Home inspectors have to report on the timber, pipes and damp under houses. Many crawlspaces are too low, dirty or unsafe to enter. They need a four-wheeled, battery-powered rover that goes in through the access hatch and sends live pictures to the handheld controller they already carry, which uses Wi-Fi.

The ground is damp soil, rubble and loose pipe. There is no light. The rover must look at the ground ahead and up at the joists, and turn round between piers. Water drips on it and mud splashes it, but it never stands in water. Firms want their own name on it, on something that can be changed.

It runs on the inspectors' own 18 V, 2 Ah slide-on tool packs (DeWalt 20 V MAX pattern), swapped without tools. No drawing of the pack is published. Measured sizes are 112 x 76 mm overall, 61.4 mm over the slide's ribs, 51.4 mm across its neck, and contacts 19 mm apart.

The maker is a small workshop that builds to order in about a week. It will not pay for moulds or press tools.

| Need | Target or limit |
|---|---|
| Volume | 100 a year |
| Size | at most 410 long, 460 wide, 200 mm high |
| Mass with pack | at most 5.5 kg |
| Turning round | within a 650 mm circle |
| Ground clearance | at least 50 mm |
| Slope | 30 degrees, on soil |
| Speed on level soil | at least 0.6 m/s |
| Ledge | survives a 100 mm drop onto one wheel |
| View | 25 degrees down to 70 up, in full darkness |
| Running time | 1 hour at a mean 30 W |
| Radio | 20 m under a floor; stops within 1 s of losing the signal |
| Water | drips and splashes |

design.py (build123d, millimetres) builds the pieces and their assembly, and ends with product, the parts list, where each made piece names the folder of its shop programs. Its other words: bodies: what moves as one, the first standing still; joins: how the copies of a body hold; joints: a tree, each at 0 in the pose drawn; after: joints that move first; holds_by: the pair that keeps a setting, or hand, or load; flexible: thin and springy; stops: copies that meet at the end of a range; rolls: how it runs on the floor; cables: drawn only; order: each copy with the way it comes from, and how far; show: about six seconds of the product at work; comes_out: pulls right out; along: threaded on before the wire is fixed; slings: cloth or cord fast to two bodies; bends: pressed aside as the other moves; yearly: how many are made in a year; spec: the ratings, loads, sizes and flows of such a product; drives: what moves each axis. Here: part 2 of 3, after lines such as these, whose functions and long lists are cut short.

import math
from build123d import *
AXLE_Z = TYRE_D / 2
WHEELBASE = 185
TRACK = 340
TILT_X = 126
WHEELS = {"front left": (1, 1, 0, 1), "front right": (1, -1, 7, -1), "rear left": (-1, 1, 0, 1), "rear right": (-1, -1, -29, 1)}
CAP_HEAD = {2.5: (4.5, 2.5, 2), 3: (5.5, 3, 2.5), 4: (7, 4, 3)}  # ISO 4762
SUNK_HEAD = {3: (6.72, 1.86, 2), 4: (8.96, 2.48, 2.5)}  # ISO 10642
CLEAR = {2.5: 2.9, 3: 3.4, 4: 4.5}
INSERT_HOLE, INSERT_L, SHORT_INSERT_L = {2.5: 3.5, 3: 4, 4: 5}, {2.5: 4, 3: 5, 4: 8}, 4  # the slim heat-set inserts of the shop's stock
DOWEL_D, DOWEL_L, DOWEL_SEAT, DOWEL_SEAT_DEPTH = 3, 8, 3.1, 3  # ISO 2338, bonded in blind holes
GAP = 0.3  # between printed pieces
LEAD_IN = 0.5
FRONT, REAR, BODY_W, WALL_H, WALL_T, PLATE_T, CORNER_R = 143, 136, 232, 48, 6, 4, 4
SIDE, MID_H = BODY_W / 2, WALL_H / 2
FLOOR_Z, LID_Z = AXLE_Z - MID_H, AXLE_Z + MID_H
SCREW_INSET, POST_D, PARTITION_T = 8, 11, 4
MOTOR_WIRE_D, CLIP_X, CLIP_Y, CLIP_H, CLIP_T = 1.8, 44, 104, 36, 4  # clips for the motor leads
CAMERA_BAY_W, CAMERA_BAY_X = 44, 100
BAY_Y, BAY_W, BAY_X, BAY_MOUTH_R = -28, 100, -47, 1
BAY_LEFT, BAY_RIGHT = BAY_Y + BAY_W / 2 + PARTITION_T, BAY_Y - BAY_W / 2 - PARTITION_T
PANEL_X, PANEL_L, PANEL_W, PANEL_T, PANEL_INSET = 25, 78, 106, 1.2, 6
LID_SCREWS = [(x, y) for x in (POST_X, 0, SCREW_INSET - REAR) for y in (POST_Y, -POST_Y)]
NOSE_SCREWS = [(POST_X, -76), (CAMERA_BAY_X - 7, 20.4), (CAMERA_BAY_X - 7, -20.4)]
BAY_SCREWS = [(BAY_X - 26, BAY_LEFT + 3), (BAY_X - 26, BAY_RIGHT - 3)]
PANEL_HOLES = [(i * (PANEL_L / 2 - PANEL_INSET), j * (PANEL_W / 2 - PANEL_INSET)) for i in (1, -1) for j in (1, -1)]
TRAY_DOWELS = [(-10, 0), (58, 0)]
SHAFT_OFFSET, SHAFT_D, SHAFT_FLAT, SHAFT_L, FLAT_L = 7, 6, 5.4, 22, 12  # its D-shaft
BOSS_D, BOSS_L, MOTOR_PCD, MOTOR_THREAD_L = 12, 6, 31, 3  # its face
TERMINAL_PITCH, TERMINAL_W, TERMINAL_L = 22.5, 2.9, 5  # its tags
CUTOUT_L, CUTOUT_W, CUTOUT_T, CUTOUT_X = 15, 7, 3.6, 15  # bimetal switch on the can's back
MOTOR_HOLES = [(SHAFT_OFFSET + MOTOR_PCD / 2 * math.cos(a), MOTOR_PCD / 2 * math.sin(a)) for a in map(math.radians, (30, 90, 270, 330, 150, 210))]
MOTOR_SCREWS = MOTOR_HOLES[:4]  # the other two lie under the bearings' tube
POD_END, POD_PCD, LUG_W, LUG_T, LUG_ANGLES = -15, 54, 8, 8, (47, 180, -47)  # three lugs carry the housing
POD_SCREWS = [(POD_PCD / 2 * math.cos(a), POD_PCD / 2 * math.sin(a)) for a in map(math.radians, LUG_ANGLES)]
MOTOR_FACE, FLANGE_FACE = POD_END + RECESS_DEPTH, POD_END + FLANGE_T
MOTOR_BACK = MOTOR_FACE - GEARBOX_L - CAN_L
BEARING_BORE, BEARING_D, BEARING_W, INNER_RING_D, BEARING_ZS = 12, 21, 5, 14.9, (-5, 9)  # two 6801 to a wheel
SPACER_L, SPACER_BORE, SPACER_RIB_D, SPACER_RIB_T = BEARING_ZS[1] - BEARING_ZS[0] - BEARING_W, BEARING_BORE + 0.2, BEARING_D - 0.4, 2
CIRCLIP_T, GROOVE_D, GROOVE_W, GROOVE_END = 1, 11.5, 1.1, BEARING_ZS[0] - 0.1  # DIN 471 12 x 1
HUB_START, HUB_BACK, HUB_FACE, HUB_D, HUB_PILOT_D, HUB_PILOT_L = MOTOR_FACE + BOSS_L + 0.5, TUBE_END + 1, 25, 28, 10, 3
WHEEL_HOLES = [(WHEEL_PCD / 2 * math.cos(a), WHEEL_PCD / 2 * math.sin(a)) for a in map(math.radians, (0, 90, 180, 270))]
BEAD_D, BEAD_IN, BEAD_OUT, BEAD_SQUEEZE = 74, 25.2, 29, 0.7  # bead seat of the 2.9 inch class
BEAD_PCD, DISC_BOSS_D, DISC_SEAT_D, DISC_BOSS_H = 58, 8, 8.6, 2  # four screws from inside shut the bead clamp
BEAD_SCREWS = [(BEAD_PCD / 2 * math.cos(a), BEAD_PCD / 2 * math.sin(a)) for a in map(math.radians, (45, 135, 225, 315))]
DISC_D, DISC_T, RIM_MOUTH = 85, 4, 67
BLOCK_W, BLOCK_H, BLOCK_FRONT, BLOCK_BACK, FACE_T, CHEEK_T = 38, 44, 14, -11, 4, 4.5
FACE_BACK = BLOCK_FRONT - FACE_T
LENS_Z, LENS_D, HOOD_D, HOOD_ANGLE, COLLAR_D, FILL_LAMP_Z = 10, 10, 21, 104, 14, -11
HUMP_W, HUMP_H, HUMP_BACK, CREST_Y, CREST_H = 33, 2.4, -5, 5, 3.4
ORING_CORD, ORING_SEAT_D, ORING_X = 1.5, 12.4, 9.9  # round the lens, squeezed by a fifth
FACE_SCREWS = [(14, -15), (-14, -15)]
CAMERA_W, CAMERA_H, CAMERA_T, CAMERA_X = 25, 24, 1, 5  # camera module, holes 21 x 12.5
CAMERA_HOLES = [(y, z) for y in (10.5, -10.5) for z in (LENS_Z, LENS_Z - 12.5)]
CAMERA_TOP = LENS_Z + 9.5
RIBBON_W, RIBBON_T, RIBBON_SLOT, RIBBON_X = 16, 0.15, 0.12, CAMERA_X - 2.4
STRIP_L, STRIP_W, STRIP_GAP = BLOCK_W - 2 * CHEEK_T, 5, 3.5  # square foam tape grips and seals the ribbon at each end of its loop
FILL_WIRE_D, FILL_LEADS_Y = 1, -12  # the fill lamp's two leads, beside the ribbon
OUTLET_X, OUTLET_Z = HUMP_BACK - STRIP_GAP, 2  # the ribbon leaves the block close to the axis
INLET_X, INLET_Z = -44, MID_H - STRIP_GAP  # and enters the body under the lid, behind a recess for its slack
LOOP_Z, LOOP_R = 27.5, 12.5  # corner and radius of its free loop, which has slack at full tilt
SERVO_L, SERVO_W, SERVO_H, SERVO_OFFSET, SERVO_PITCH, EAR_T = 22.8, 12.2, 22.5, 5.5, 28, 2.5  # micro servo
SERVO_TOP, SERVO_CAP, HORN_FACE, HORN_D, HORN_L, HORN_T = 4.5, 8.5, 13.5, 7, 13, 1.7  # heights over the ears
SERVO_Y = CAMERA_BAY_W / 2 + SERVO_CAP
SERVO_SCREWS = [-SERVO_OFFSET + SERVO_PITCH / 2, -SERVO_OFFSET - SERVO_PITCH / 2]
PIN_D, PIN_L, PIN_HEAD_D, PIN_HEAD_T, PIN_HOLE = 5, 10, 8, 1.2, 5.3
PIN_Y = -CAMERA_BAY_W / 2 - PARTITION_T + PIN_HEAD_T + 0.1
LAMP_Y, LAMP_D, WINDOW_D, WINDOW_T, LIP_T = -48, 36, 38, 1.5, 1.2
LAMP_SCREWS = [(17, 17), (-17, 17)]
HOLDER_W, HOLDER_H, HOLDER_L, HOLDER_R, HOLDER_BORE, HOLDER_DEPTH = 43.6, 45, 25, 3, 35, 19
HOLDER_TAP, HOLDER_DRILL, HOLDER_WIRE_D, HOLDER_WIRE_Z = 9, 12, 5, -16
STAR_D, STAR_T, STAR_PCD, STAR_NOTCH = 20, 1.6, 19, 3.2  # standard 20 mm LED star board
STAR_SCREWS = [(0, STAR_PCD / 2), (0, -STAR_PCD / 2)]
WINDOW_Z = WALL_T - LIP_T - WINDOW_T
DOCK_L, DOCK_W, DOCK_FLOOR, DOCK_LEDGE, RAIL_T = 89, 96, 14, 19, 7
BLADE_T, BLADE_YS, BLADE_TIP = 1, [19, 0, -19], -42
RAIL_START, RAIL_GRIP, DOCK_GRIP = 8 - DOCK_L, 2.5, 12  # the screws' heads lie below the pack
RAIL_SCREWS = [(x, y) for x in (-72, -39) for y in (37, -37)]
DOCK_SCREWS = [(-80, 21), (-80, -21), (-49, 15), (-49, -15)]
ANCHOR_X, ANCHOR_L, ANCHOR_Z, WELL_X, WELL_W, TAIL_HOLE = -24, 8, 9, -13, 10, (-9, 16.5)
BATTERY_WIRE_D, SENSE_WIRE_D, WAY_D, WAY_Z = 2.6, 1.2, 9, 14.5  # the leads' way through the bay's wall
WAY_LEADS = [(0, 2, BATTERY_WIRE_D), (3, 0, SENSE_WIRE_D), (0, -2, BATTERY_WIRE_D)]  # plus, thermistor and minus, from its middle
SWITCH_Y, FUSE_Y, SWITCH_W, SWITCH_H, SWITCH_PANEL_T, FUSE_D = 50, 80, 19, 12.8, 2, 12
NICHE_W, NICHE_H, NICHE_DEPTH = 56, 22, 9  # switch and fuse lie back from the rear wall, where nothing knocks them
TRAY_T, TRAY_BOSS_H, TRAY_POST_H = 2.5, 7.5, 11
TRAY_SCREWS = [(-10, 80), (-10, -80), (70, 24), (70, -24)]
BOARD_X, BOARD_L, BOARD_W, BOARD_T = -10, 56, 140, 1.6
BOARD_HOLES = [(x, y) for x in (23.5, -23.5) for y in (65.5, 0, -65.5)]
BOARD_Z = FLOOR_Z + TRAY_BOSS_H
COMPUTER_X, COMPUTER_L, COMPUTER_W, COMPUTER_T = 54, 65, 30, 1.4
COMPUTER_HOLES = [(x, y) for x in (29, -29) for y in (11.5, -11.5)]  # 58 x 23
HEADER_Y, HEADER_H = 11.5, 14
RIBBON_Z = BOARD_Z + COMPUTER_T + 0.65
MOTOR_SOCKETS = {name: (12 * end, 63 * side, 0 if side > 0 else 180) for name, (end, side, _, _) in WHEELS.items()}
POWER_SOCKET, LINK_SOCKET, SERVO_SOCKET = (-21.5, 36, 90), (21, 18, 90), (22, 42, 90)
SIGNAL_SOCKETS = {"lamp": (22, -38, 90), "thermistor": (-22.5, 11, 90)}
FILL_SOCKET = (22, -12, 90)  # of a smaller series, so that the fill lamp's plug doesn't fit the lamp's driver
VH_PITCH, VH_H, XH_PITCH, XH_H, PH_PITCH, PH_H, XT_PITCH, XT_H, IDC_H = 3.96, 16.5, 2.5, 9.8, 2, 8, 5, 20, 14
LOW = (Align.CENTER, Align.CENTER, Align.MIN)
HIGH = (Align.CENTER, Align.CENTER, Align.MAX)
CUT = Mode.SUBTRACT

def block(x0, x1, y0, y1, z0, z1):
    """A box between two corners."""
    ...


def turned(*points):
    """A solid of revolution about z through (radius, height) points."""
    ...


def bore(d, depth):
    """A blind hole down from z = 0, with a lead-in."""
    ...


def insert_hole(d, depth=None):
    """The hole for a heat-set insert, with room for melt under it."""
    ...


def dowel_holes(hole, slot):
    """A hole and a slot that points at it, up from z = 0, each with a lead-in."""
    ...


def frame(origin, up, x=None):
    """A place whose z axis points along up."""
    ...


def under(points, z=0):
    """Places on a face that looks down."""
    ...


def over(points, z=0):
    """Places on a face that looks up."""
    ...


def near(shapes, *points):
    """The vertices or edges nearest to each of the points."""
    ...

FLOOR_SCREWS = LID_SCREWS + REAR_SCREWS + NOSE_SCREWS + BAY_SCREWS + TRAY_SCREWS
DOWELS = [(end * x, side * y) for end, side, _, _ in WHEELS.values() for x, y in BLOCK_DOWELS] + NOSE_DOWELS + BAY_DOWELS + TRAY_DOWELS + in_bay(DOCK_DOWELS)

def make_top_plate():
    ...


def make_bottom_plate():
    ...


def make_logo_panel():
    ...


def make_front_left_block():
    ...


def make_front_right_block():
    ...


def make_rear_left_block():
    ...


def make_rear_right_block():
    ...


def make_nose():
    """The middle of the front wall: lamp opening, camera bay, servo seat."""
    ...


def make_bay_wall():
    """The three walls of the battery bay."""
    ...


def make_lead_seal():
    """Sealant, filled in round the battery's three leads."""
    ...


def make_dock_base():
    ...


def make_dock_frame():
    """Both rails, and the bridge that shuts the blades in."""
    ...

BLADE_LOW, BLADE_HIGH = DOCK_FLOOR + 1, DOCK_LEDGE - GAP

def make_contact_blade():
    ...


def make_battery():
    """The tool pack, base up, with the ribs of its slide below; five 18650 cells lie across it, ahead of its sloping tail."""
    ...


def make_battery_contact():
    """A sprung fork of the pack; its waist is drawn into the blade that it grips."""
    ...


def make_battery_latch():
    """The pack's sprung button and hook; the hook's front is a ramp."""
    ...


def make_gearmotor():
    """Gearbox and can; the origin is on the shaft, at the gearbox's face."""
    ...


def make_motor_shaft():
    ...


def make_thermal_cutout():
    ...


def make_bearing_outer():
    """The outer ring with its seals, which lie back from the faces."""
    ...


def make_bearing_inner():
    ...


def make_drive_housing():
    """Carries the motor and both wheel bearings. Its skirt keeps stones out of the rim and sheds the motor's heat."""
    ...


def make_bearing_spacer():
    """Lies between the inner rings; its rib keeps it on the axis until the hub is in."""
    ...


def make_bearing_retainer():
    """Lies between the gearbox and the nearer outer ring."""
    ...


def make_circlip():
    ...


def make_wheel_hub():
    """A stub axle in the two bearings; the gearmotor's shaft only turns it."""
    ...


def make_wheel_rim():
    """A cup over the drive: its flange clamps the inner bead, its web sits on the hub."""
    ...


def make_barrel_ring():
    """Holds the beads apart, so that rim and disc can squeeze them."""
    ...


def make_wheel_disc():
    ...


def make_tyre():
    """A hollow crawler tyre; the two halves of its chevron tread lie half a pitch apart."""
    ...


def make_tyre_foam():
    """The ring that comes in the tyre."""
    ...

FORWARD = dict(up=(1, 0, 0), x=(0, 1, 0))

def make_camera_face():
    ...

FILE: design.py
def make_camera_cradle():
    top, inside = BLOCK_H / 2, BLOCK_W / 2 - CHEEK_T
    with BuildPart() as cradle:
        with BuildSketch(Plane.XZ) as side:
            Polygon((FACE_BACK, -top), (FACE_BACK, top), (-4, top), (BLOCK_BACK, top - 8), (BLOCK_BACK, 8 - top), (-4, -top), align=None)
            fillet(side.vertices().filter_by(lambda v: v.X < 0), 6)
        extrude(amount=BLOCK_W / 2, both=True)
        # A hump over the ribbon's first turn, and a crest on its left
        for y, high in ((-HUMP_W / 2, HUMP_H), (CREST_Y, CREST_H)):
            with BuildSketch(Plane.XZ.offset(-HUMP_W / 2)) as hump:
                Polygon((FACE_BACK, 0), (FACE_BACK, top), (7.5, top), (3, top + high), (HUMP_BACK, top + high), (HUMP_BACK, 0), align=None)
                fillet(near(hump.vertices(), (7.5, top), (3, top + high), (HUMP_BACK, top + high)), 4.5)
            extrude(amount=HUMP_W / 2 - y)
        # Room for the camera, shut above. The ribbon passes under its back wall and leaves upward, so water would have to climb
        wall, sill = HUMP_BACK + 2, OUTLET_Z - STRIP_W
        with BuildSketch(Plane.XZ) as room:
            Polygon((FACE_BACK, FILL_LAMP_Z), (FACE_BACK, CAMERA_TOP + 0.7), (6.5, CAMERA_TOP + 0.7), (3, top + 0.6), (wall, top + 0.6), (wall, sill), (HUMP_BACK, sill),
                    (HUMP_BACK, top), (BLOCK_BACK, top), (BLOCK_BACK, OUTLET_Z), (OUTLET_X, OUTLET_Z), (OUTLET_X, FILL_LAMP_Z), align=None)
            fillet(near(room.vertices(), (wall, top + 0.6)), 2.5)
            fillet(near(room.vertices(), (OUTLET_X, OUTLET_Z)), 1)
        extrude(amount=inside, both=True, mode=CUT)
        # Room for the fill lamp, with a drain
        add(block(-6, FACE_BACK, -9, 9, FILL_LAMP_Z - 5, FILL_LAMP_Z), mode=CUT)
        with Locations((0, 0, -top)):
            Cylinder(1.5, top + FILL_LAMP_Z, align=LOW, mode=CUT)
        # Pocket for the servo's horn, and the pivot's bore
        with BuildSketch(Plane.XZ.offset(HORN_FACE - SERVO_Y)):
            add(horn_outline(0.2))
        extrude(amount=-CHEEK_T, mode=CUT)
        with Locations(frame((0, inside, 0), (0, 1, 0))):
            Cylinder(CLEAR[2.5] / 2, CHEEK_T, align=LOW, mode=CUT)
        with Locations(frame((0, -BLOCK_W / 2, 0), (0, -1, 0))):
            add(bore(PIN_HOLE, CHEEK_T), mode=CUT)
        with Locations(*[frame((FACE_BACK, y, z), **FORWARD) for y, z in FACE_SCREWS]):
            add(insert_hole(3), mode=CUT)
    return cradle.part


def horn_outline(play=0):
    with BuildSketch() as horn:
        Circle(HORN_D / 2 + play)
        with Locations((0, -HORN_L / 2)):
            SlotCenterToCenter(HORN_L, 4.6 + 2 * play, 90)
    return horn.sketch


def make_camera_module():
    """Board, wide-angle lens and ribbon socket, as they lie in the block."""
    back = CAMERA_X - CAMERA_T
    with BuildPart() as camera:
        add(block(back, CAMERA_X, -CAMERA_W / 2, CAMERA_W / 2, CAMERA_TOP - CAMERA_H, CAMERA_TOP))
        with Locations(frame((CAMERA_X, 0, LENS_Z), **FORWARD)):
            Box(11, 11, 3.5, align=LOW)
            add(turned((0, 0), (LENS_D / 2, 0), (LENS_D / 2, 7.5), (LENS_D / 2 - 1, 8), (3, 8), (2, 7), (0, 7.4)))
        add(block(back - 2.6, back, -10, 10, CAMERA_TOP - 5.5, CAMERA_TOP))
        add(block(RIBBON_X - RIBBON_SLOT / 2, RIBBON_X + RIBBON_SLOT / 2, -RIBBON_W / 2, RIBBON_W / 2, CAMERA_TOP - 3, CAMERA_TOP), mode=CUT)
        with Locations(*[frame((CAMERA_X, y, z), **FORWARD) for y, z in CAMERA_HOLES]):
            Hole(1.15, CAMERA_T)
    return camera.part


def make_camera_ribbon():
    """Down behind the camera, out of the block's back, in a free loop of 53 to the sill under the lid, and down into the computer."""
    out, sill, low, inner = OUTLET_X + RIBBON_T / 2, INLET_Z + RIBBON_T / 2, RIBBON_Z - AXLE_Z, INLET_X - 2 * STRIP_W
    start, end = (RIBBON_X, CAMERA_TOP - 3), (COMPUTER_X + COMPUTER_L / 2 - 3 - TILT_X, low)
    bends = {(RIBBON_X, 22): 2, (-1.6, 22): 2, (-1.6, -7): 3.3, (out, -7): 3.3, (out, LOOP_Z): LOOP_R, (INLET_X + 4, sill): 20, (inner, sill): 4, (inner, 8): 8, (-27.5, low): 2.5}
    with BuildPart() as ribbon:
        with BuildLine(Plane.XZ) as path:
            FilletPolyline(start, *bends, end, radius=list(bends.values()))
        with BuildSketch(Plane.XY.offset(start[1])):
            with Locations((RIBBON_X, 0)):
                Rectangle(RIBBON_T, RIBBON_W)
        sweep(path=path.wire())
    return ribbon.part


def make_ribbon_seal():
    """A length of square foam tape, stuck on at z = 0; it is drawn squeezed by 30 percent, over the ribbon and the fill lamp's leads."""
    with BuildPart() as strip:
        Box(STRIP_W, STRIP_L, STRIP_GAP, align=HIGH)
        with Locations((0, 0, -STRIP_GAP)):
            Box(STRIP_W, RIBBON_W, RIBBON_T, align=LOW, mode=CUT)
        with Locations((0, FILL_LEADS_Y, -STRIP_GAP)):
            Box(STRIP_W, 2.4 * FILL_WIRE_D, 1.2 * FILL_WIRE_D, align=LOW, mode=CUT)
    return strip.part


def make_lens_seal():
    with BuildPart() as ring:
        Torus((LENS_D + ORING_CORD) / 2, ORING_CORD / 2)
    return ring.part


def make_servo_case():
    """The origin is on the shaft, level with the top of the ears."""
    with BuildPart() as servo:
        with Locations((0, -SERVO_OFFSET, SERVO_TOP)):
            Box(SERVO_W, SERVO_L, SERVO_H, align=HIGH)
        with Locations((0, -SERVO_OFFSET, 0)):
            Box(SERVO_W, SERVO_PITCH + 4.4, EAR_T, align=HIGH)
        Cylinder(5.8, SERVO_CAP, align=LOW)
        with Locations((0, 0, SERVO_CAP)):
            Hole(2.42, 5)
        with Locations(*[(0, y, 0) for y in SERVO_SCREWS]):
            Hole(1.15, EAR_T)
    return servo.part


def make_servo_output():
    """The splined shaft with its single-arm horn."""
    with BuildPart() as output:
        add(turned((0, SERVO_CAP - 5), (2.4, SERVO_CAP - 5), (2.4, SERVO_CAP + GAP), (HORN_D / 2, SERVO_CAP + GAP), (HORN_D / 2, HORN_FACE), (0, HORN_FACE)))
        with BuildSketch(Plane.XY.offset(HORN_FACE)):
            add(horn_outline())
        extrude(amount=-HORN_T)
        with Locations((0, 0, HORN_FACE)):
            Hole(1.25, 5)
    return output.part


PIN_SHANK = PIN_D - 0.05


def make_pivot_pin():
    with BuildPart() as pin:
        add(turned((0, PIN_HEAD_T), (PIN_HEAD_D / 2, PIN_HEAD_T), (PIN_HEAD_D / 2, 0), (PIN_SHANK / 2, 0), (PIN_SHANK / 2, LEAD_IN - PIN_L), (PIN_SHANK / 2 - LEAD_IN, -PIN_L), (0, -PIN_L)))
    return pin.part


def make_fill_lamp():
    with BuildPart() as led:
        Cylinder(2.9, 1, align=LOW)
        Cylinder(2.5, 6.1, align=LOW)
        with Locations((0, 0, 6.1)):
            Sphere(2.49)
        with Locations((1.25, 0), (-1.25, 0)):
            Box(0.5, 0.5, 4, align=HIGH)
    return led.part


# ---------------------------------------------------------------- lamp

def make_lamp_holder():
    """Carries the LED and takes its heat."""
    with BuildPart() as holder:
        with BuildSketch():
            RectangleRounded(HOLDER_W, HOLDER_H, HOLDER_R)
        extrude(amount=-HOLDER_L)
        Hole(HOLDER_BORE / 2, HOLDER_DEPTH)
        with Locations(*over(LAMP_SCREWS)):
            Hole(2, HOLDER_TAP)
            Hole(1.65, HOLDER_DRILL)
        with Locations(*over(STAR_SCREWS)):
            Hole(1.5)
        with Locations(frame((-HOLDER_W / 2, 0, HOLDER_WIRE_Z), (-1, 0, 0))):
            Hole(HOLDER_WIRE_D / 2, HOLDER_W / 4)
    return holder.part


def make_lamp_window():
    with BuildPart() as window:
        Cylinder(WINDOW_D / 2, WINDOW_T, align=LOW)
    return window.part


def make_reflector():
    throat, rim = STAR_T + 3 - HOLDER_DEPTH, WINDOW_Z - 0.5
    with BuildPart() as reflector:
        with BuildSketch(Plane.XZ):
            with BuildLine():
                Polyline((17, rim), (WINDOW_D / 2, rim), (WINDOW_D / 2, 0), (17.3, 0))
                ThreePointArc((17.3, 0), (12.6, -8), (5.5, throat))
                Line((5.5, throat), (4, throat))
                ThreePointArc((4, throat), (11.6, -7.4), (17, rim))
            make_face()
        revolve(axis=Axis.Z)
    return reflector.part


def make_led_star():
    with BuildPart() as star:
        with BuildSketch():
            RegularPolygon(STAR_D / 2 + 1, 6, rotation=30)
            with PolarLocations(STAR_PCD / 2 + 1, 6, 30):
                SlotCenterToCenter(2, STAR_NOTCH, mode=CUT)
        extrude(amount=STAR_T)
        with Locations((0, 0, STAR_T)):
            Box(5, 5, 1.5, align=LOW)
        with Locations((0, 0, STAR_T + 1.6)):
            Sphere(2.2)
    return star.part


def make_lamp_grommet():
    outer, wall = HOLDER_WIRE_D / 2, (HOLDER_W - HOLDER_BORE) / 2 + GAP
    with BuildPart() as grommet:
        add(turned((1.6, 1.2), (3.6, 1.2), (4, 0), (outer, 0), (outer, -wall), (outer + 0.4, -wall), (outer - 0.3, -wall - 1), (1.6, -wall - 1)))
    return grommet.part


# ---------------------------------------------------------------- electrics

BOARD_SCREWS = [(BOARD_X + x, y) for x, y in BOARD_HOLES]
COMPUTER_SCREWS = [(COMPUTER_X + x, y) for x, y in COMPUTER_HOLES]


def make_board_tray():
    with BuildPart() as tray:
        with BuildSketch():
            with Locations((BOARD_X, 0)):
                RectangleRounded(BOARD_L, BOARD_W, CORNER_R)
                SlotCenterToCenter(2 * TRAY_SCREWS[0][1], POST_D + 3, 90)
                with GridLocations(0, BOARD_W / 2 - 6, 1, 2):
                    RectangleRounded(BOARD_L - 20, BOARD_W / 2 - 20, CORNER_R, mode=CUT)
            with Locations((COMPUTER_X - 3, 0)):
                RectangleRounded(COMPUTER_L + 7, COMPUTER_W + 2, CORNER_R)
            with Locations((TRAY_SCREWS[2][0], 0)):
                SlotCenterToCenter(2 * TRAY_SCREWS[2][1], POST_D + 3, 90)
        extrude(amount=TRAY_T)
        with Locations(*BOARD_SCREWS):
            Cylinder(4, TRAY_BOSS_H, align=LOW)
        with Locations(*COMPUTER_SCREWS):
            Cylinder(3.4, TRAY_BOSS_H, align=LOW)
        with Locations(*TRAY_SCREWS):
            Cylinder(POST_D / 2, TRAY_POST_H, align=LOW)
        with Locations(*over(BOARD_SCREWS, TRAY_BOSS_H)):
            add(insert_hole(3), mode=CUT)
        with Locations(*over(COMPUTER_SCREWS, TRAY_BOSS_H)):
            add(insert_hole(2.5), mode=CUT)
        with Locations(*under(TRAY_SCREWS)):
            add(insert_hole(4), mode=CUT)
        add(dowel_holes(*TRAY_DOWELS), mode=CUT)
    return tray.part


BOARD_HOLE_D, BOARD_FLOAT, POWER_PIN_D = 3.7, 1, 1.7  # the corner holes are slots, for the tray's shrinkage


def make_drive_board():
    with BuildPart() as board:
        with BuildSketch():
            Rectangle(BOARD_L, BOARD_W)
            with Locations(*[(x, y) for x, y in BOARD_HOLES if not y]):
                Circle(BOARD_HOLE_D / 2, mode=CUT)
            with Locations(*[(x, y) for x, y in BOARD_HOLES if y]):
                SlotCenterToCenter(BOARD_FLOAT, BOARD_HOLE_D, 90, mode=CUT)
            for (x, y, angle), pitch in [(POWER_SOCKET, XT_PITCH), *[(socket, VH_PITCH) for socket in MOTOR_SOCKETS.values()]]:
                with Locations((x, y)), PolarLocations(pitch / 2, 2, angle):
                    Circle(POWER_PIN_D / 2, mode=CUT)
        extrude(amount=BOARD_T)
    return board.part


def make_computer():
    """Board, processor, radio can, card slot, ports, ribbon socket and the header with its plug."""
    end, edge, top = COMPUTER_L / 2, COMPUTER_W / 2, COMPUTER_T
    with BuildPart() as computer:
        with BuildSketch():
            RectangleRounded(COMPUTER_L, COMPUTER_W, 3)
            with Locations(*COMPUTER_HOLES):
                Circle(1.375, mode=CUT)
        extrude(amount=top)
        add(block(-13, 2, -8, 7, top, top + 1.2))
        add(block(6, 18, -6, 6, top, top + 1.6))
        add(block(-end + 1, -end + 13, -4, 8, top, top + 1.4))
        for x, wide in ((-20, 11), (9, 7.5), (21.5, 7.5)):
            add(block(x - wide / 2, x + wide / 2, -edge - 0.5, -edge + 5, top, top + 3))
        add(block(-25.4, 25.4, HEADER_Y - 2.5, HEADER_Y + 2.5, top, top + HEADER_H))
        add(block(end - 4, end, -RIBBON_W / 2 - 0.6, RIBBON_W / 2 + 0.6, top, top + 1.3))
        add(block(end - 3, end, -RIBBON_W / 2, RIBBON_W / 2, RIBBON_Z - BOARD_Z - RIBBON_SLOT / 2, RIBBON_Z - BOARD_Z + RIBBON_SLOT / 2), mode=CUT)
    return computer.part


def connector(length, width, socket_h, height):
    """A board socket with its plug in it; a rib on one side keys them."""
    with BuildPart() as pair:
        Box(length, width, socket_h, align=LOW)
        Box(length - 1.4, width - 1.6, height, align=LOW)
        with Locations((0, width / 2 - 0.8)):
            Box(length / 3, 1.6, height - 1, align=LOW)
    return pair.part


def make_motor_connector():
    return connector(VH_PITCH + 3.9, 8.5, 9, VH_H)


def make_power_connector():
    return connector(XT_PITCH + 5.2, 5.2, 10, XT_H)


def make_link_connector():
    return connector(23, 9, 9, IDC_H)


def make_servo_connector():
    return connector(2 * XH_PITCH + 4.9, 5.75, 7, XH_H)


def make_signal_connector():
    return connector(XH_PITCH + 4.9, 5.75, 7, XH_H)


def make_fill_lamp_connector():
    return connector(PH_PITCH + 3.9, 4.5, 6, PH_H)


SWITCH_TAB_Y, SWITCH_BACK = 3.5, -17


def make_power_switch():
    wide, high = SWITCH_W, SWITCH_H
    with BuildPart() as switch:
        Box(21, 15, 2, align=LOW)
        Box(wide, high, 11, align=HIGH)
        with BuildSketch(Plane.XZ):
            Polygon((-8, 2), (8, 2), (8, 5), (0, 3.2), (-8, 3), align=None)
            Polygon((-wide / 2 - 0.6, -SWITCH_PANEL_T), (-wide / 2, -7), (wide / 2, -7), (wide / 2 + 0.6, -SWITCH_PANEL_T), align=None)
        extrude(amount=5, both=True)
        with Locations((SWITCH_TAB_Y, 0), (-SWITCH_TAB_Y, 0)):
            Box(0.8, 4.8, -SWITCH_BACK, align=HIGH)
    return switch.part


FUSE_THREAD_L, FUSE_BACK, FUSE_TAB = 14, -34, 3


def make_fuse_holder():
    with BuildPart() as holder:
        add(turned((0, 8), (5.5, 8), (6, 7.5), (6, 2.5), (7.5, 2.5), (7.5, 0), (FUSE_D / 2, 0), (FUSE_D / 2, -FUSE_THREAD_L), (5, -FUSE_THREAD_L), (5, FUSE_BACK + 6), (0, FUSE_BACK + 6)))
        with Locations((FUSE_TAB, 0), (-FUSE_TAB, 0)):
            Box(0.6, 4, -FUSE_BACK, align=HIGH)
    return holder.part


# ---------------------------------------------------------------- standard parts

def make_cap_screw(d, length):
    head_d, head_h, key = CAP_HEAD[d]
    with BuildPart() as screw:
        add(turned((0, head_h), (head_d / 2 - d / 10, head_h), (head_d / 2, head_h - d / 10), (head_d / 2, 0), (d / 2, 0), (d / 2, d / 8 - length), (d / 2 - d / 8, -length), (0, -length)))
        with BuildSketch(Plane.XY.offset(head_h)):
            RegularPolygon(key / 2, 6, major_radius=False)
        extrude(amount=-0.55 * head_h, mode=CUT)
    return screw.part


def make_sunk_screw(d, length):
    head_d, head_h, key = SUNK_HEAD[d]
    with BuildPart() as screw:
        add(turned((0, 0), (head_d / 2, 0), (d / 2, -head_h), (d / 2, d / 10 - length), (d / 2 - d / 10, -length), (0, -length)))
        with BuildSketch():
            RegularPolygon(key / 2, 6, major_radius=False)
        extrude(amount=-0.7 * head_h, mode=CUT)
    return screw.part


def make_dowel():
    with BuildPart() as pin:
        Cylinder(DOWEL_D / 2, DOWEL_L, align=LOW)
        chamfer(pin.edges().filter_by(GeomType.CIRCLE), 0.3)
    return pin.part


def make_tapping_screw(length):
    with BuildPart() as screw:
        add(turned((0, 1.8), (1.4, 1.8), (2.1, 1), (2.1, 0), (1.1, 0), (1.1, 1.8 - length), (0.2, -length), (0, -length)))
        with Locations((0, 0, 1.8)), PolarLocations(0, 2, angular_range=180):
            Box(2.2, 0.5, 1, align=HIGH, mode=CUT)
    return screw.part


def make_insert(d, length):
    with BuildPart() as insert:
        add(turned((d / 2, 0), (INSERT_HOLE[d] / 2, 0), (INSERT_HOLE[d] / 2, -length), (d / 2, -length)))
    return insert.part


def make_nut(d, flats, height, collar=0):
    with BuildPart() as nut:
        with BuildSketch():
            RegularPolygon(flats / 2, 6, major_radius=False)
        extrude(amount=height)
        if collar:
            Cylinder(flats / 2 - 0.2, height + collar, align=LOW)
        Hole(d / 2)
    return nut.part


# ---------------------------------------------------------------- places

FLOOR = Pos(0, 0, FLOOR_Z)
DOCK = Pos(BAY_X, BAY_Y, FLOOR_Z)
TILT = Pos(TILT_X, 0, AXLE_Z)
LAMP = frame((FRONT - WALL_T, LAMP_Y, AXLE_Z), **FORWARD)
SERVO = frame((TILT_X, SERVO_Y, AXLE_Z), (0, -1, 0), (1, 0, 0))
SWITCH = frame((NICHE_DEPTH - REAR, SWITCH_Y, AXLE_Z), (-1, 0, 0), (0, 1, 0))
FUSE = frame((NICHE_DEPTH - REAR, FUSE_Y, AXLE_Z), (-1, 0, 0), (0, 1, 0))
WAY = frame((BAY_X + TAIL_HOLE[0], BAY_LEFT, FLOOR_Z + WAY_Z), (0, -1, 0), (1, 0, 0))
STRIPS = [TILT * frame((HUMP_BACK, 0, OUTLET_Z - STRIP_W / 2), (1, 0, 0), (0, 0, -1)), TILT * Pos(INLET_X - STRIP_W / 2, 0, MID_H)]
FLIP = Rot(180, 0, 0)
AXLES = [frame((end * WHEELBASE / 2, side * TRACK / 2, AXLE_Z), (0, side, 0), (-end, 0, 0)) for end, side, _, _ in WHEELS.values()]
SPINS = [axle * Rot(0, 0, angle) for axle, (_, _, angle, _) in zip(AXLES, WHEELS.values())]
TREADS = [spin * (FLIP if way < 0 else Location()) for spin, (_, _, _, way) in zip(SPINS, WHEELS.values())]


def on_board(x, y, angle):
    return Pos(BOARD_X + x, y, BOARD_Z + BOARD_T) * Rot(0, 0, angle)


if __name__ == "__main__":
    motor, shaft, outer, inner, hub = make_gearmotor(), make_motor_shaft(), make_bearing_outer(), make_bearing_inner(), make_wheel_hub()
    rim, barrel, disc, tyre, foam = make_wheel_rim(), make_barrel_ring(), make_wheel_disc(), make_tyre(), make_tyre_foam()
    housing, spacer, retainer, circlip, cutout = make_drive_housing(), make_bearing_spacer(), make_bearing_retainer(), make_circlip(), make_thermal_cutout()
    blade, fork, strip, motor_plug, signal_plug = make_contact_blade(), make_battery_contact(), make_ribbon_seal(), make_motor_connector(), make_signal_connector()
    m4x12, m4x16, m3x5, m3x6, m3x8, m25x6 = [make_cap_screw(*size) for size in ((4, 12), (4, 16), (3, 5), (3, 6), (3, 8), (2.5, 6))]

    sunk_m4, sunk_m3, dowel, tapping, long_tapping = make_sunk_screw(4, 16), make_sunk_screw(3, 8), make_dowel(), make_tapping_screw(6.5), make_tapping_screw(8)
    insert_m25, insert_m3, insert_m4 = [make_insert(*size) for size in INSERT_L.items()]
    short_m3, short_m4, lock_nut = make_insert(3, SHORT_INSERT_L), make_insert(4, SHORT_INSERT_L), make_nut(4, 7, 3.2, 1.8)
    assembly = Compound(children=[
        Pos(0, 0, FLOOR_Z - PLATE_T) * make_bottom_plate(),  # Bottom plate-1
        Pos(0, 0, LID_Z) * make_top_plate(),  # Top plate-1
        Pos(PANEL_X, 0, LID_Z + PLATE_T) * make_logo_panel(),  # Logo panel-1
        FLOOR * make_front_left_block(),  # Front left block-1
        FLOOR * make_front_right_block(),  # Front right block-1
        FLOOR * make_rear_left_block(),  # Rear left block-1
        FLOOR * make_rear_right_block(),  # Rear right block-1
        FLOOR * make_nose(),  # Nose-1
        FLOOR * make_bay_wall(),  # Bay wall-1
        *[place * dowel for place in over(DOWELS, FLOOR_Z - DOWEL_SEAT_DEPTH)],  # Dowel
        *[place * insert_m4 for place in over(LID_SCREWS, LID_Z)],  # Lid insert
        *[place * m4x12 for place in over(LID_SCREWS, LID_Z + PLATE_T)],  # Lid screw
        *[place * insert_m4 for place in under(FLOOR_SCREWS, FLOOR_Z)],  # Floor insert
        *[place * m4x12 for place in under(FLOOR_SCREWS, FLOOR_Z - PLATE_T)],  # Floor screw
        *[Pos(PANEL_X, 0) * place * m4x12 for place in over(PANEL_HOLES, LID_Z + PLATE_T + PANEL_T)],  # Panel screw
        *[Pos(PANEL_X, 0) * place * lock_nut for place in under(PANEL_HOLES, LID_Z)],  # Panel nut
        *[axle * Pos(0, 0, MOTOR_FACE) * motor for axle in AXLES],  # Gearmotor
        *[spin * Pos(0, 0, MOTOR_FACE) * shaft for spin in SPINS],  # Gearmotor shaft
        *[axle * Pos(CUTOUT_X, 0, MOTOR_BACK) * cutout for axle in AXLES],  # Thermal cut-out
        *[axle * housing for axle in AXLES],  # Drive housing
        *[axle * place * m3x5 for axle in AXLES for place in over(MOTOR_SCREWS, FLANGE_FACE)],  # Motor screw
        *[axle * place * insert_m3 for axle in AXLES for place in over(POD_SCREWS, POD_END)],  # Pod insert
        *[axle * place * m3x8 for axle in AXLES for place in over(POD_SCREWS, FLANGE_FACE)],  # Pod screw
        *[axle * Pos(0, 0, z) * outer for axle in AXLES for z in BEARING_ZS],  # Bearing outer ring
        *[spin * Pos(0, 0, z) * inner for spin in SPINS for z in BEARING_ZS],  # Bearing inner ring
        *[spin * Pos(0, 0, BEARING_ZS[1] - SPACER_L / 2) * spacer for spin in SPINS],  # Bearing spacer
        *[axle * Pos(0, 0, MOTOR_FACE) * retainer for axle in AXLES],  # Bearing retainer
        *[spin * hub for spin in SPINS],  # Wheel hub
        *[spin * Pos(0, 0, GROOVE_END) * circlip for spin in SPINS],  # Hub circlip
        *[spin * rim for spin in SPINS],  # Wheel rim
        *[spin * barrel for spin in SPINS],  # Barrel ring
        *[tread * tyre for tread in TREADS],  # Tyre
        *[spin * foam for spin in SPINS],  # Tyre foam
        *[spin * Pos(0, 0, BEAD_OUT) * disc for spin in SPINS],  # Wheel disc
        *[spin * place * short_m3 for spin in SPINS for place in under(BEAD_SCREWS, BEAD_OUT - DISC_BOSS_H)],  # Disc insert
        *[spin * place * m3x6 for spin in SPINS for place in under(BEAD_SCREWS, HUB_FACE)],  # Bead screw
        *[spin * place * m4x16 for spin in SPINS for place in over(WHEEL_HOLES, BEAD_OUT + DISC_T)],  # Wheel screw
        TILT * make_camera_cradle(),  # Camera cradle-1
        TILT * make_camera_face(),  # Camera face-1
        TILT * make_camera_module(),  # Camera module-1
        TILT * frame((ORING_X, 0, LENS_Z), **FORWARD) * make_lens_seal(),  # Lens seal-1
        TILT * make_camera_ribbon(),  # Camera ribbon-1
        *[place * strip for place in STRIPS],  # Ribbon seal
        TILT * frame((FACE_BACK - 4.6, 0, FILL_LAMP_Z), **FORWARD) * make_fill_lamp(),  # Fill lamp-1
        *[TILT * frame((CAMERA_X - CAMERA_T, y, z), (-1, 0, 0)) * tapping for y, z in CAMERA_HOLES],  # Camera screw
        *[TILT * frame((FACE_BACK, y, z), **FORWARD) * insert_m3 for y, z in FACE_SCREWS],  # Face insert
        *[TILT * frame((BLOCK_FRONT, y, z), **FORWARD) * sunk_m3 for y, z in FACE_SCREWS],  # Face screw
        SERVO * make_servo_case(),  # Tilt servo-1
        SERVO * make_servo_output(),  # Tilt servo horn-1
        *[SERVO * Pos(0, y, -EAR_T) * FLIP * long_tapping for y in SERVO_SCREWS],  # Servo screw
        TILT * frame((0, BLOCK_W / 2 - CHEEK_T, 0), (0, -1, 0)) * m25x6,  # Horn screw-1
        TILT * frame((0, PIN_Y, 0), (0, -1, 0)) * make_pivot_pin(),  # Pivot pin-1
        LAMP * make_lamp_holder(),  # Lamp holder-1
        LAMP * frame((-HOLDER_W / 2, 0, HOLDER_WIRE_Z), (-1, 0, 0)) * make_lamp_grommet(),  # Lamp grommet-1
        LAMP * Pos(0, 0, WINDOW_Z) * make_lamp_window(),  # Lamp window-1
        LAMP * make_reflector(),  # Reflector-1
        LAMP * Pos(0, 0, -HOLDER_DEPTH) * make_led_star(),  # LED star-1
        *[LAMP * place * m3x6 for place in over(STAR_SCREWS, STAR_T - HOLDER_DEPTH)],  # Star screw
        *[LAMP * place * m4x12 for place in over(LAMP_SCREWS, WALL_T)],  # Lamp screw
        DOCK * make_dock_base(),  # Dock base-1
        DOCK * Pos(0, 0, DOCK_LEDGE) * make_dock_frame(),  # Dock frame-1
        *[DOCK * Pos(0, y + BLADE_T / 2) * Rot(90, 0, 0) * blade for y in BLADE_YS],  # Contact blade
        *[DOCK * place * insert_m3 for place in over(RAIL_SCREWS, DOCK_LEDGE)],  # Rail insert
        *[DOCK * place * m3x8 for place in over(RAIL_SCREWS, DOCK_LEDGE + RAIL_GRIP)],  # Rail screw
        *[DOCK * place * sunk_m4 for place in over(DOCK_SCREWS, DOCK_GRIP)],  # Dock screw
        *[DOCK * place * short_m4 for place in under(DOCK_SCREWS, -PLATE_T)],  # Dock insert
        WAY * make_lead_seal(),  # Lead seal-1
        DOCK * make_battery(),  # Battery-1
        DOCK * make_battery_latch(),  # Battery latch-1
        *[DOCK * Pos(0, y, BLADE_LOW + 1) * fork for y in BLADE_YS],  # Battery contact
        SWITCH * make_power_switch(),  # Power switch-1
        FUSE * make_fuse_holder(),  # Fuse holder-1
        FUSE * Pos(0, 0, -PARTITION_T) * FLIP * make_nut(FUSE_D, 18, 6),  # Fuse holder nut-1
        FLOOR * make_board_tray(),  # Board tray-1
        Pos(BOARD_X, 0, BOARD_Z) * make_drive_board(),  # Drive board-1
        *[place * insert_m3 for place in over(BOARD_SCREWS, BOARD_Z)],  # Board insert
        *[place * m3x6 for place in over(BOARD_SCREWS, BOARD_Z + BOARD_T)],  # Board screw
        *[on_board(*socket) * motor_plug for socket in MOTOR_SOCKETS.values()],  # Motor connector
        *[on_board(*socket) * signal_plug for socket in SIGNAL_SOCKETS.values()],  # Signal connector
        on_board(*POWER_SOCKET) * make_power_connector(),  # Power connector-1
        on_board(*LINK_SOCKET) * make_link_connector(),  # Link connector-1
        on_board(*SERVO_SOCKET) * make_servo_connector(),  # Servo connector-1
        on_board(*FILL_SOCKET) * make_fill_lamp_connector(),  # Fill lamp connector-1
        Pos(COMPUTER_X, 0, BOARD_Z) * make_computer(),  # Computer-1
        *[place * insert_m25 for place in over(COMPUTER_SCREWS, BOARD_Z)],  # Computer insert
        *[place * m25x6 for place in over(COMPUTER_SCREWS, BOARD_Z + COMPUTER_T)],  # Computer screw
    ])


# ---------------------------------------------------------------- product

def copies(name, count, first=1):
    return [f"{name}-{n}" for n in range(first, first + count)]


def of_wheel(name, count, wheel):
    """The copies that belong to the wheel of that number."""
    return copies(name, count, count * (wheel - 1) + 1)


def point(place, *xyz):
    return [round(v, 2) for v in (place * Pos(*xyz)).position]


def thread(d, pitch, start, end, male=False):
    return {"male": male, "d": d, "pitch": pitch, "from": list(start), "to": list(end)}


def made(folder, material, finish, **more):
    return {"folder": folder, "material": material, "finish": finish, **more}


def put(names, way=None, travel=30, **more):
    return {"put": names if isinstance(names, list) else [names], **({"from": list(way), "travel": travel} if way else {}), **more}


def lead(d, colour, *stations):
    """A wire through (point, direction) stations on the frame, or (body, point, direction)."""
    return {"d": d, "finish": f"{colour} plastic", "through": [[*(s[:-2] or ["frame"]), [round(v, 2) for v in s[-2]], list(s[-1])] for s in stations]}


AHEAD, BACK, LEFT, RIGHT, UP, DOWN = (1, 0, 0), (-1, 0, 0), (0, 1, 0), (0, -1, 0), (0, 0, 1), (0, 0, -1)
BLUE, BLACK, BRIGHT, DARK = "#1672e8 plastic", "#1e1e20 plastic", "stainless steel", "blackened steel"
GEARMOTOR = "DC gear motor 37 mm, 12 V brushed, 131:1, 76 rpm, 5.5 A stall, EMI suppressed"
SERVO_UNIT = "metal-geared micro servo 5 V 0.2 N m, with potentiometer and horn"
PACK = "slide-on lithium-ion tool battery 18 V 2 Ah for the DeWalt 20 V MAX slide, with protection circuit, thermistor, sprung contacts and latch"
TYRE = "2.9 inch crawler tyre 180 x 68 with foam insert"
LOCKED = "with nylon locking patch"  # liquid thread lock would crack ASA and ABS
FUSE_UNIT = "panel fuse holder M12 with 15 A fuse"
BLOCKS = [f"{name.capitalize()} block-1" for name in WHEELS]
NUMBERS = range(1, len(WHEELS) + 1)
LID_HOSTS = [BLOCKS[n] for n in (0, 1, 0, 1, 2, 3)]
FLOOR_HOSTS = LID_HOSTS + BLOCKS[2:] + ["Nose-1"] * len(NOSE_SCREWS) + ["Bay wall-1"] * len(BAY_SCREWS) + ["Board tray-1"] * len(TRAY_SCREWS)
CONNECTORS = [*copies("Motor connector", 4), *copies("Signal connector", 2), "Power connector-1", "Link connector-1", "Servo connector-1", "Fill lamp connector-1"]


def inserts_of(host, name="Floor insert", hosts=FLOOR_HOSTS):
    return [f"{name}-{n}" for n, h in enumerate(hosts, 1) if h == host]


def block_steps(n, side):
    """A corner block with its inserts."""
    host = BLOCKS[n - 1]
    steps = [put(host), put(inserts_of(host), DOWN), put(inserts_of(host, "Lid insert", LID_HOSTS), UP), put(of_wheel("Pod insert", 3, n), (0, side, 0))]
    if host == "Rear left block-1":
        steps += [put("Power switch-1", BACK), put("Fuse holder-1", BACK, 50), put("Fuse holder nut-1", AHEAD, 35)]
    return steps


def drive_steps(n, side):
    """A drive unit, built and run on the bench. The hub is pressed in against a tube under the inner rings."""
    out, back = (0, side, 0), (0, -side, 0)
    near_bearing, far_bearing = map(list, zip(of_wheel("Bearing outer ring", 2, n), of_wheel("Bearing inner ring", 2, n)))
    return [put(f"Drive housing-{n}"), put(far_bearing, back, 60), put(f"Bearing spacer-{n}", back, 50), put(near_bearing, back, 40), put(f"Wheel hub-{n}", out),
            put(f"Hub circlip-{n}", back, 40), put(f"Bearing retainer-{n}", back), put([f"Gearmotor-{n}", f"Gearmotor shaft-{n}"], back, 50),
            put(of_wheel("Motor screw", 4, n), out, 50), put(f"Thermal cut-out-{n}", back)]


def wheel_steps(n, side):
    """A wheel, clamped on its tyre before it goes on the hub."""
    out, back = (0, side, 0), (0, -side, 0)
    return [{"group": f"disc {n}", "steps": [put(f"Wheel disc-{n}"), put(of_wheel("Disc insert", 4, n), back)]},
            {"group": f"wheel {n}", "steps": [put(f"Barrel ring-{n}"), put([f"Tyre-{n}", f"Tyre foam-{n}"], out, 80), put(f"Wheel rim-{n}", back, 80),
                                              put(f"@disc {n}", out), put(of_wheel("Bead screw", 4, n), back, 80)]},
            put(f"@wheel {n}", out, 80), put(of_wheel("Wheel screw", 4, n), out)]


def plug_top(socket, height, along=0):
    """Where a wire leaves a plug on the drive board."""
    return point(on_board(*socket), along, 0, height)


def motor_leads():
    """Two wires from each motor, the red one by way of its cut-out, through the clip on the side wall and down into its plug."""
    eye, tag_x, cutout_z = MOTOR_BACK - TERMINAL_L + 1.2, SHAFT_OFFSET + TERMINAL_W / 2, MOTOR_BACK - CUTOUT_T / 2
    for axle, (name, (end, side, _, _)) in zip(AXLES, WHEELS.items()):
        along, across = (-end, 0, 0), (0, 0, end * side)
        plus, minus = point(axle, tag_x, TERMINAL_PITCH / 2 + 0.25, cutout_z), point(axle, tag_x, -TERMINAL_PITCH / 2, eye)
        cutout_in, cutout_out = [point(axle, CUTOUT_X + dx, CUTOUT_L / 2, cutout_z) for dx in (1.5, -1.5)]
        yield lead(1.2, "red", (cutout_out, across), (plus, (end, 0, 0)))
        for colour, pole, start, edge in (("red", 1, (cutout_in, across), CUTOUT_L), ("black", -1, (minus, along), -TERMINAL_PITCH / 2)):
            clear, plug = point(axle, CUTOUT_X + 9, edge, eye), plug_top(MOTOR_SOCKETS[name], VH_H, pole * VH_PITCH / 2)
            lane, high = side * CLIP_Y, FLOOR_Z + CLIP_H + math.copysign(MOTOR_WIRE_D / 2, clear[2] - AXLE_Z)
            yield lead(MOTOR_WIRE_D, colour, start, (clear, along), *[((end * (CLIP_X + dx), lane, high), along) for dx in (CLIP_T, -CLIP_T)],
                       ((plug[0], plug[1] + side * 11, high), (0, -side, 0)), (plug, DOWN))


def battery_leads():
    plus, sense, minus = [point(DOCK, TAIL_HOLE[0], y + BLADE_T / 2, TAIL_HOLE[1]) for y in BLADE_YS]
    plus_way, sense_way, minus_way = [[(point(WAY, x, y, z), LEFT) for z in (PARTITION_T + 1, -1)] for x, y, _ in WAY_LEADS]
    x, wall = plus[0], BAY_LEFT
    fuse_in, fuse_out = [point(FUSE, s * FUSE_TAB, 0, FUSE_BACK) for s in (1, -1)]
    switch_in, switch_out = [point(SWITCH, s * SWITCH_TAB_Y, 0, SWITCH_BACK) for s in (1, -1)]
    inlet_plus, inlet_minus = [plug_top(POWER_SOCKET, XT_H, s * XT_PITCH / 2) for s in (1, -1)]
    inlet_sense = plug_top(SIGNAL_SOCKETS["thermistor"], XH_H, XH_PITCH / 2)
    return [lead(BATTERY_WIRE_D, "red", (plus, LEFT), *plus_way, ((x - 2, 66, 82), LEFT), ((x - 22, fuse_in[1], 88), BACK), (fuse_in, BACK)),
            lead(BATTERY_WIRE_D, "red", (fuse_out, AHEAD), ((fuse_out[0] + 12, 65, AXLE_Z), RIGHT), ((fuse_out[0], switch_in[1], AXLE_Z), BACK), (switch_in, BACK)),
            lead(BATTERY_WIRE_D, "red", (switch_out, AHEAD), ((-88, 43, 97), (1, 0, 0.3)), ((inlet_plus[0] - 11, inlet_plus[1], 106), AHEAD), (inlet_plus, DOWN)),
            lead(BATTERY_WIRE_D, "black", (minus, LEFT), ((x, sense[1] - 1, 77.5), LEFT), ((x, plus[1], 77.5), LEFT), *minus_way, ((x + 2, wall + 13, 89), UP),
                 ((x + 3, wall + 11, 98), (0.3, -0.3, 1)), ((inlet_minus[0] - 10, inlet_minus[1], 106), AHEAD), (inlet_minus, DOWN)),
            lead(SENSE_WIRE_D, "yellow", (sense, LEFT), ((x + 4.5, plus[1] - 3, 81), LEFT), *sense_way, ((x + 9, wall + 6, 83), (1, 0.1, 0.6)), ((x + 18, wall + 2, 92), (1, -0.5, 0.3)),
                 ((inlet_sense[0], inlet_sense[1] + 9, 93), RIGHT), (inlet_sense, DOWN))]


def servo_leads():
    for colour, pole in (("brown", -1), ("red", 0), ("orange", 1)):
        x, y, z = point(SERVO, 0, SERVO_L / 2 - SERVO_OFFSET, SERVO_TOP - SERVO_H + 3 - pole * 1.2)
        plug = plug_top(SERVO_SOCKET, XH_H, pole * XH_PITCH)
        yield lead(1.1, colour, ((x, y, z), UP), ((x - 10, y, 106), BACK), ((plug[0] + 12, plug[1], 98), BACK), (plug, DOWN))


def lamp_leads():
    """Two wires from the lamp through its grommet, and two from the fill lamp in a loop as long as the ribbon's."""
    for colour, pole in (("red", 1), ("black", -1)):
        pad, plug = point(LAMP, -7, pole, STAR_T + 0.7 - HOLDER_DEPTH), plug_top(SIGNAL_SOCKETS["lamp"], XH_H, pole * XH_PITCH / 2)
        x, y, z = point(LAMP, -HOLDER_W / 2 - 2, pole * 0.7, HOLDER_WIRE_Z)
        yield lead(1.3, colour, (pad, RIGHT), ((x, y + 8, z), RIGHT), ((x, y, z), RIGHT), ((x - 8, y - 7, z), BACK), ((plug[0] + 12, plug[1], 95), BACK), (plug, DOWN))
        plug, lane = plug_top(FILL_SOCKET, PH_H, pole * PH_PITCH / 2), FILL_LEADS_Y + pole * 0.6
        yield lead(FILL_WIRE_D, colour, ("camera", point(TILT, FACE_BACK - 8.6, pole * 1.25, FILL_LAMP_Z), BACK), ("camera", point(TILT, -4 - pole * 0.6, -6, FILL_LAMP_Z + 1.6), (-0.3, -1, 0.3)),
                   *[("camera", point(TILT, OUTLET_X + 0.6, lane, z), UP) for z in (OUTLET_Z - STRIP_W, OUTLET_Z + 1, MID_H - LOOP_R)],
                   (point(TILT, OUTLET_X + 0.6 - LOOP_R, lane, MID_H), BACK), (point(TILT, CAMERA_BAY_X - TILT_X, lane, MID_H - FILL_WIRE_D / 2 - 0.1), (-1, 0, -0.2)),
                   *[(point(TILT, x, lane, INLET_Z + 0.6), BACK) for x in (INLET_X + 1, INLET_X - STRIP_W - 1)], ((plug[0] + 12, plug[1], 96), BACK), (plug, DOWN))


def link_lead():
    header, plug = (COMPUTER_X - 8, HEADER_Y, BOARD_Z + COMPUTER_T + HEADER_H), plug_top(LINK_SOCKET, IDC_H)
    return lead(4.5, "grey", (header, UP), (((header[0] + plug[0]) / 2, (header[1] + plug[1]) / 2, 106), BACK), (plug, DOWN))


product = {
    "name": "Four-wheeled crawlspace inspection rover",
    "yearly": 100,
    "pieces": {
        "Bottom plate": made("bottom_plate", "ABS", BLACK),
        "Top plate": made("top_plate", "ABS", BLACK),
        "Logo panel": made("logo_panel", "ASA", "#26262a plastic"),
        "Front left block": made("front_left_block", "ASA", BLUE),
        "Front right block": made("front_right_block", "ASA", BLUE),
        "Rear left block": made("rear_left_block", "ASA", BLUE),
        "Rear right block": made("rear_right_block", "ASA", BLUE),
        "Nose": made("nose", "ASA", BLUE),
        "Bay wall": made("bay_wall", "ASA", BLUE),
        "Dock base": made("dock_base", "ASA", BLUE),
        "Dock frame": made("dock_frame", "ASA", BLUE),
        "Contact blade": made("contact_blade", "brass C260", "tin"),
        "Drive housing": made("drive_housing", "aluminium 6061-T6", "black anodised"),
        "Bearing spacer": made("bearing_spacer", "aluminium 6061-T6", "aluminium"),
        "Bearing retainer": made("bearing_retainer", "aluminium 6061-T6", "aluminium"),
        "Wheel hub": made("wheel_hub", "aluminium 7075-T6", "aluminium", threads=[thread(4, 0.7, (x, y, HUB_FACE), (x, y, HUB_BACK)) for x, y in WHEEL_HOLES]),
        "Wheel rim": made("wheel_rim", "ABS", BLACK),
        "Barrel ring": made("barrel_ring", "ASA", BLACK),
        "Wheel disc": made("wheel_disc", "ASA", BLACK),
        "Camera cradle": made("camera_cradle", "ASA", BLUE),
        "Camera face": made("camera_face", "ASA", BLUE),
        "Pivot pin": made("pivot_pin", "brass C360", "brass"),
        "Lamp holder": made("lamp_holder", "aluminium 6061-T6", "aluminium"),
        "Lamp window": made("lamp_window", "acrylic", "clear"),
        "Board tray": made("board_tray", "ASA", BLACK),
        "Drive board": made("drive_board", "FR4", "green plastic"),
        "Tyre": {"bought": TYRE, "material": "rubber NR", "finish": "black rubber", "grams": 290},
        "Tyre foam": {"bought": TYRE, "material": "foam", "finish": "white foam", "grams": 28},
        "Gearmotor": {"bought": GEARMOTOR, "material": "steel", "finish": "zinc steel", "grams": 184,
                      "threads": [thread(3, 0.5, (x, y, 0), (x, y, -MOTOR_THREAD_L)) for x, y in MOTOR_HOLES]},
        "Gearmotor shaft": {"bought": GEARMOTOR, "material": "steel", "finish": "steel", "grams": 6},
        "Thermal cut-out": {"bought": "bimetal thermal switch KSD9700, opens at 70 C, 5 A, self-resetting, insulated case", "material": "PA6", "finish": "white plastic", "grams": 1.5},
        "Bearing outer ring": {"bought": "BEARING 6801"},  # sealed both sides
        "Bearing inner ring": {"bought": "BEARING 6801"},
        "Hub circlip": {"bought": "circlip DIN 471 12 x 1", "material": "stainless steel", "finish": BRIGHT, "grams": 0.5, "flexible": True},
        "Tilt servo": {"bought": SERVO_UNIT, "material": "ABS", "finish": "#2a2340 plastic", "grams": 12},
        "Tilt servo horn": {"bought": SERVO_UNIT, "material": "brass", "finish": "brass", "grams": 2, "threads": [thread(2.5, 0.45, (0, 0, HORN_FACE), (0, 0, HORN_FACE - 5))]},
        "Camera module": {"bought": "wide-angle camera module 25 x 24, 3.3 V 0.8 W", "material": "FR4", "finish": "black plastic", "grams": 5},
        "Camera ribbon": {"bought": "flat flexible camera cable, 16 mm wide", "material": "PET", "finish": "#c8691c plastic", "grams": 1, "flexible": True},
        "Ribbon seal": {"bought": "closed-cell EPDM foam tape 5 x 5, self-adhesive", "material": "foam", "finish": "black foam", "grams": 0.1},
        "Lens seal": {"bought": f"ORING {LENS_D}x{ORING_CORD}"},
        "Lead seal": {"bought": "polyurethane sealant", "material": "rubber", "finish": "black rubber", "grams": 0.3},
        "Fill lamp": {"bought": "LED 5", "finish": "clear"},
        "LED star": {"bought": "white power LED 3.2 V 2 W on a 20 mm aluminium star board", "material": "aluminium", "finish": "white paint", "grams": 2},
        "Reflector": {"bought": "LED reflector 38 x 18, metallised", "material": "PC", "finish": "chrome", "grams": 3},
        "Lamp grommet": {"bought": "push-in rubber grommet 5 x 3.2", "material": "rubber EPDM", "finish": "black rubber", "grams": 0.2},
        "Battery": {"bought": PACK, "material": "ABS", "finish": "#38393c plastic", "grams": 375},
        "Battery contact": {"bought": PACK, "material": "phosphor bronze", "finish": "tin", "grams": 0.5, "flexible": True},
        "Battery latch": {"bought": PACK, "material": "ABS", "finish": "black plastic", "grams": 5},
        "Power switch": {"bought": "snap-in rocker switch 24 V DC 16 A", "material": "PA6", "finish": "black plastic", "grams": 5},
        "Fuse holder": {"bought": FUSE_UNIT, "material": "PA6", "finish": "black plastic", "grams": 8, "threads": [thread(FUSE_D, 1, (0, 0, 0), (0, 0, -FUSE_THREAD_L), male=True)]},
        "Fuse holder nut": {"bought": "ISO4035 M12x1"},
        "Computer": {"bought": "single-board computer 65 x 30 with Wi-Fi and memory card, 5 V 3 W", "material": "FR4", "finish": "green plastic", "grams": 16},
        "Motor connector": {"bought": "JST VH 2-way socket and plug, 10 A", "material": "PA6", "finish": "white plastic", "grams": 1.5},
        "Signal connector": {"bought": "JST XH 2-way socket and plug, 3 A", "material": "PA6", "finish": "white plastic", "grams": 0.5},
        "Servo connector": {"bought": "JST XH 3-way socket and plug, 3 A", "material": "PA6", "finish": "white plastic", "grams": 0.7},
        "Fill lamp connector": {"bought": "JST PH 2-way socket and plug, 2 A", "material": "PA6", "finish": "white plastic", "grams": 0.3},
        "Power connector": {"bought": "XT30 socket and plug, 15 A", "material": "PA6", "finish": "yellow plastic", "grams": 2},
        "Link connector": {"bought": "shrouded 2 x 6 socket and plug, 2.54 mm, 3 A", "material": "PA6", "finish": "black plastic", "grams": 3},
        **{name: {"bought": size, "finish": BRIGHT} for name, size in {
            "Lid screw": f"ISO4762 M4x12 {LOCKED}", "Floor screw": f"ISO4762 M4x12 {LOCKED}", "Lamp screw": f"ISO4762 M4x12 {LOCKED}", "Motor screw": f"ISO4762 M3x5 {LOCKED}",
            "Pod screw": f"ISO4762 M3x8 {LOCKED}", "Bead screw": f"ISO4762 M3x6 {LOCKED}", "Rail screw": "ISO4762 M3x8", "Board screw": "ISO4762 M3x6", "Computer screw": "ISO4762 M2.5x6",
            "Star screw": "ISO4762 M3x6", "Horn screw": f"ISO4762 M2.5x6 {LOCKED}", "Dock screw": f"ISO10642 M4x16 {LOCKED}", "Camera screw": "TAPPING 2.2x6.5", "Servo screw": "TAPPING 2.2x8",
            "Panel nut": "ISO10511 M4", "Dowel": f"ISO2338 {DOWEL_D}x{DOWEL_L}"}.items()},
        **{name: {"bought": size, "finish": DARK} for name, size in {"Panel screw": "ISO4762 M4x12", "Wheel screw": f"ISO4762 M4x16 {LOCKED}", "Face screw": "ISO10642 M3x8"}.items()},
        **{name: {"bought": f"INSERT M{d}x{INSERT_L[d]}"} for name, d in {
            "Lid insert": 4, "Floor insert": 4, "Pod insert": 3, "Rail insert": 3, "Board insert": 3, "Face insert": 3, "Computer insert": 2.5}.items()},
        **{name: {"bought": f"INSERT M{d}x{SHORT_INSERT_L}"} for name, d in {"Dock insert": 4, "Disc insert": 3}.items()},
    },
    "bodies": {
        "frame": ["Bottom plate-1"],
        **{f"{name} wheel": [*[f"{piece}-{n}" for piece in ("Wheel hub", "Gearmotor shaft", "Bearing spacer", "Hub circlip", "Wheel rim", "Barrel ring", "Tyre", "Tyre foam", "Wheel disc")],
                             *of_wheel("Bearing inner ring", 2, n), *[copy for piece in ("Wheel screw", "Bead screw", "Disc insert") for copy in of_wheel(piece, 4, n)]]
           for n, name in zip(NUMBERS, WHEELS)},
        "camera": ["Camera cradle-1", "Camera face-1", "Camera module-1", "Lens seal-1", "Ribbon seal-1", "Fill lamp-1", "Tilt servo horn-1", "Horn screw-1",
                   *copies("Camera screw", 4), *copies("Face insert", 2), *copies("Face screw", 2)],
        "battery": ["Battery-1", *copies("Battery contact", 3)],
        "battery latch": ["Battery latch-1"],
    },
    "joins": [
        *[[f"Lid insert-{n}", host, "press"] for n, host in enumerate(LID_HOSTS, 1)],
        *[[f"Floor insert-{n}", host, "press"] for n, host in enumerate(FLOOR_HOSTS, 1)],
        *[[insert, host, "press"] for name, count, host in (("Rail insert", 4, "Dock base-1"), ("Dock insert", 4, "Bottom plate-1"), ("Board insert", 6, "Board tray-1"),
                                                            ("Computer insert", 4, "Board tray-1"), ("Face insert", 2, "Camera cradle-1")) for insert in copies(name, count)],
        *[[insert, host, "press"] for n, host in zip(NUMBERS, BLOCKS) for insert in of_wheel("Pod insert", 3, n)],
        *[[insert, f"Wheel disc-{n}", "press"] for n in NUMBERS for insert in of_wheel("Disc insert", 4, n)],
        *[[dowel, "Bottom plate-1", "glue"] for dowel in copies("Dowel", len(DOWELS))],
        *[[ring, f"Wheel hub-{n}", "press"] for n in NUMBERS for ring in of_wheel("Bearing inner ring", 2, n)],
        *[[f"Hub circlip-{n}", f"Wheel hub-{n}", "snap"] for n in NUMBERS],
        # Heat-conducting adhesive
        *[[f"Thermal cut-out-{n}", f"Gearmotor-{n}", "glue"] for n in NUMBERS],
        ["Ribbon seal-1", "Camera cradle-1", "glue"],
        ["Ribbon seal-2", "Top plate-1", "glue"],
        ["Lead seal-1", "Bay wall-1", "glue"],
        *[[connector, "Drive board-1", "solder"] for connector in CONNECTORS],
        ["Fill lamp-1", "Camera face-1", "glue"],
        # Silicone adhesive, all round: it also seals the lamp opening
        ["Lamp window-1", "Nose-1", "glue"],
        ["Reflector-1", "Lamp holder-1", "glue"],
        ["Lamp grommet-1", "Lamp holder-1", "snap"],
        ["Power switch-1", "Rear left block-1", "snap"],
        ["Camera ribbon-1", "Computer-1", "press"],
        ["Camera ribbon-1", "Camera module-1", "press"],
    ],
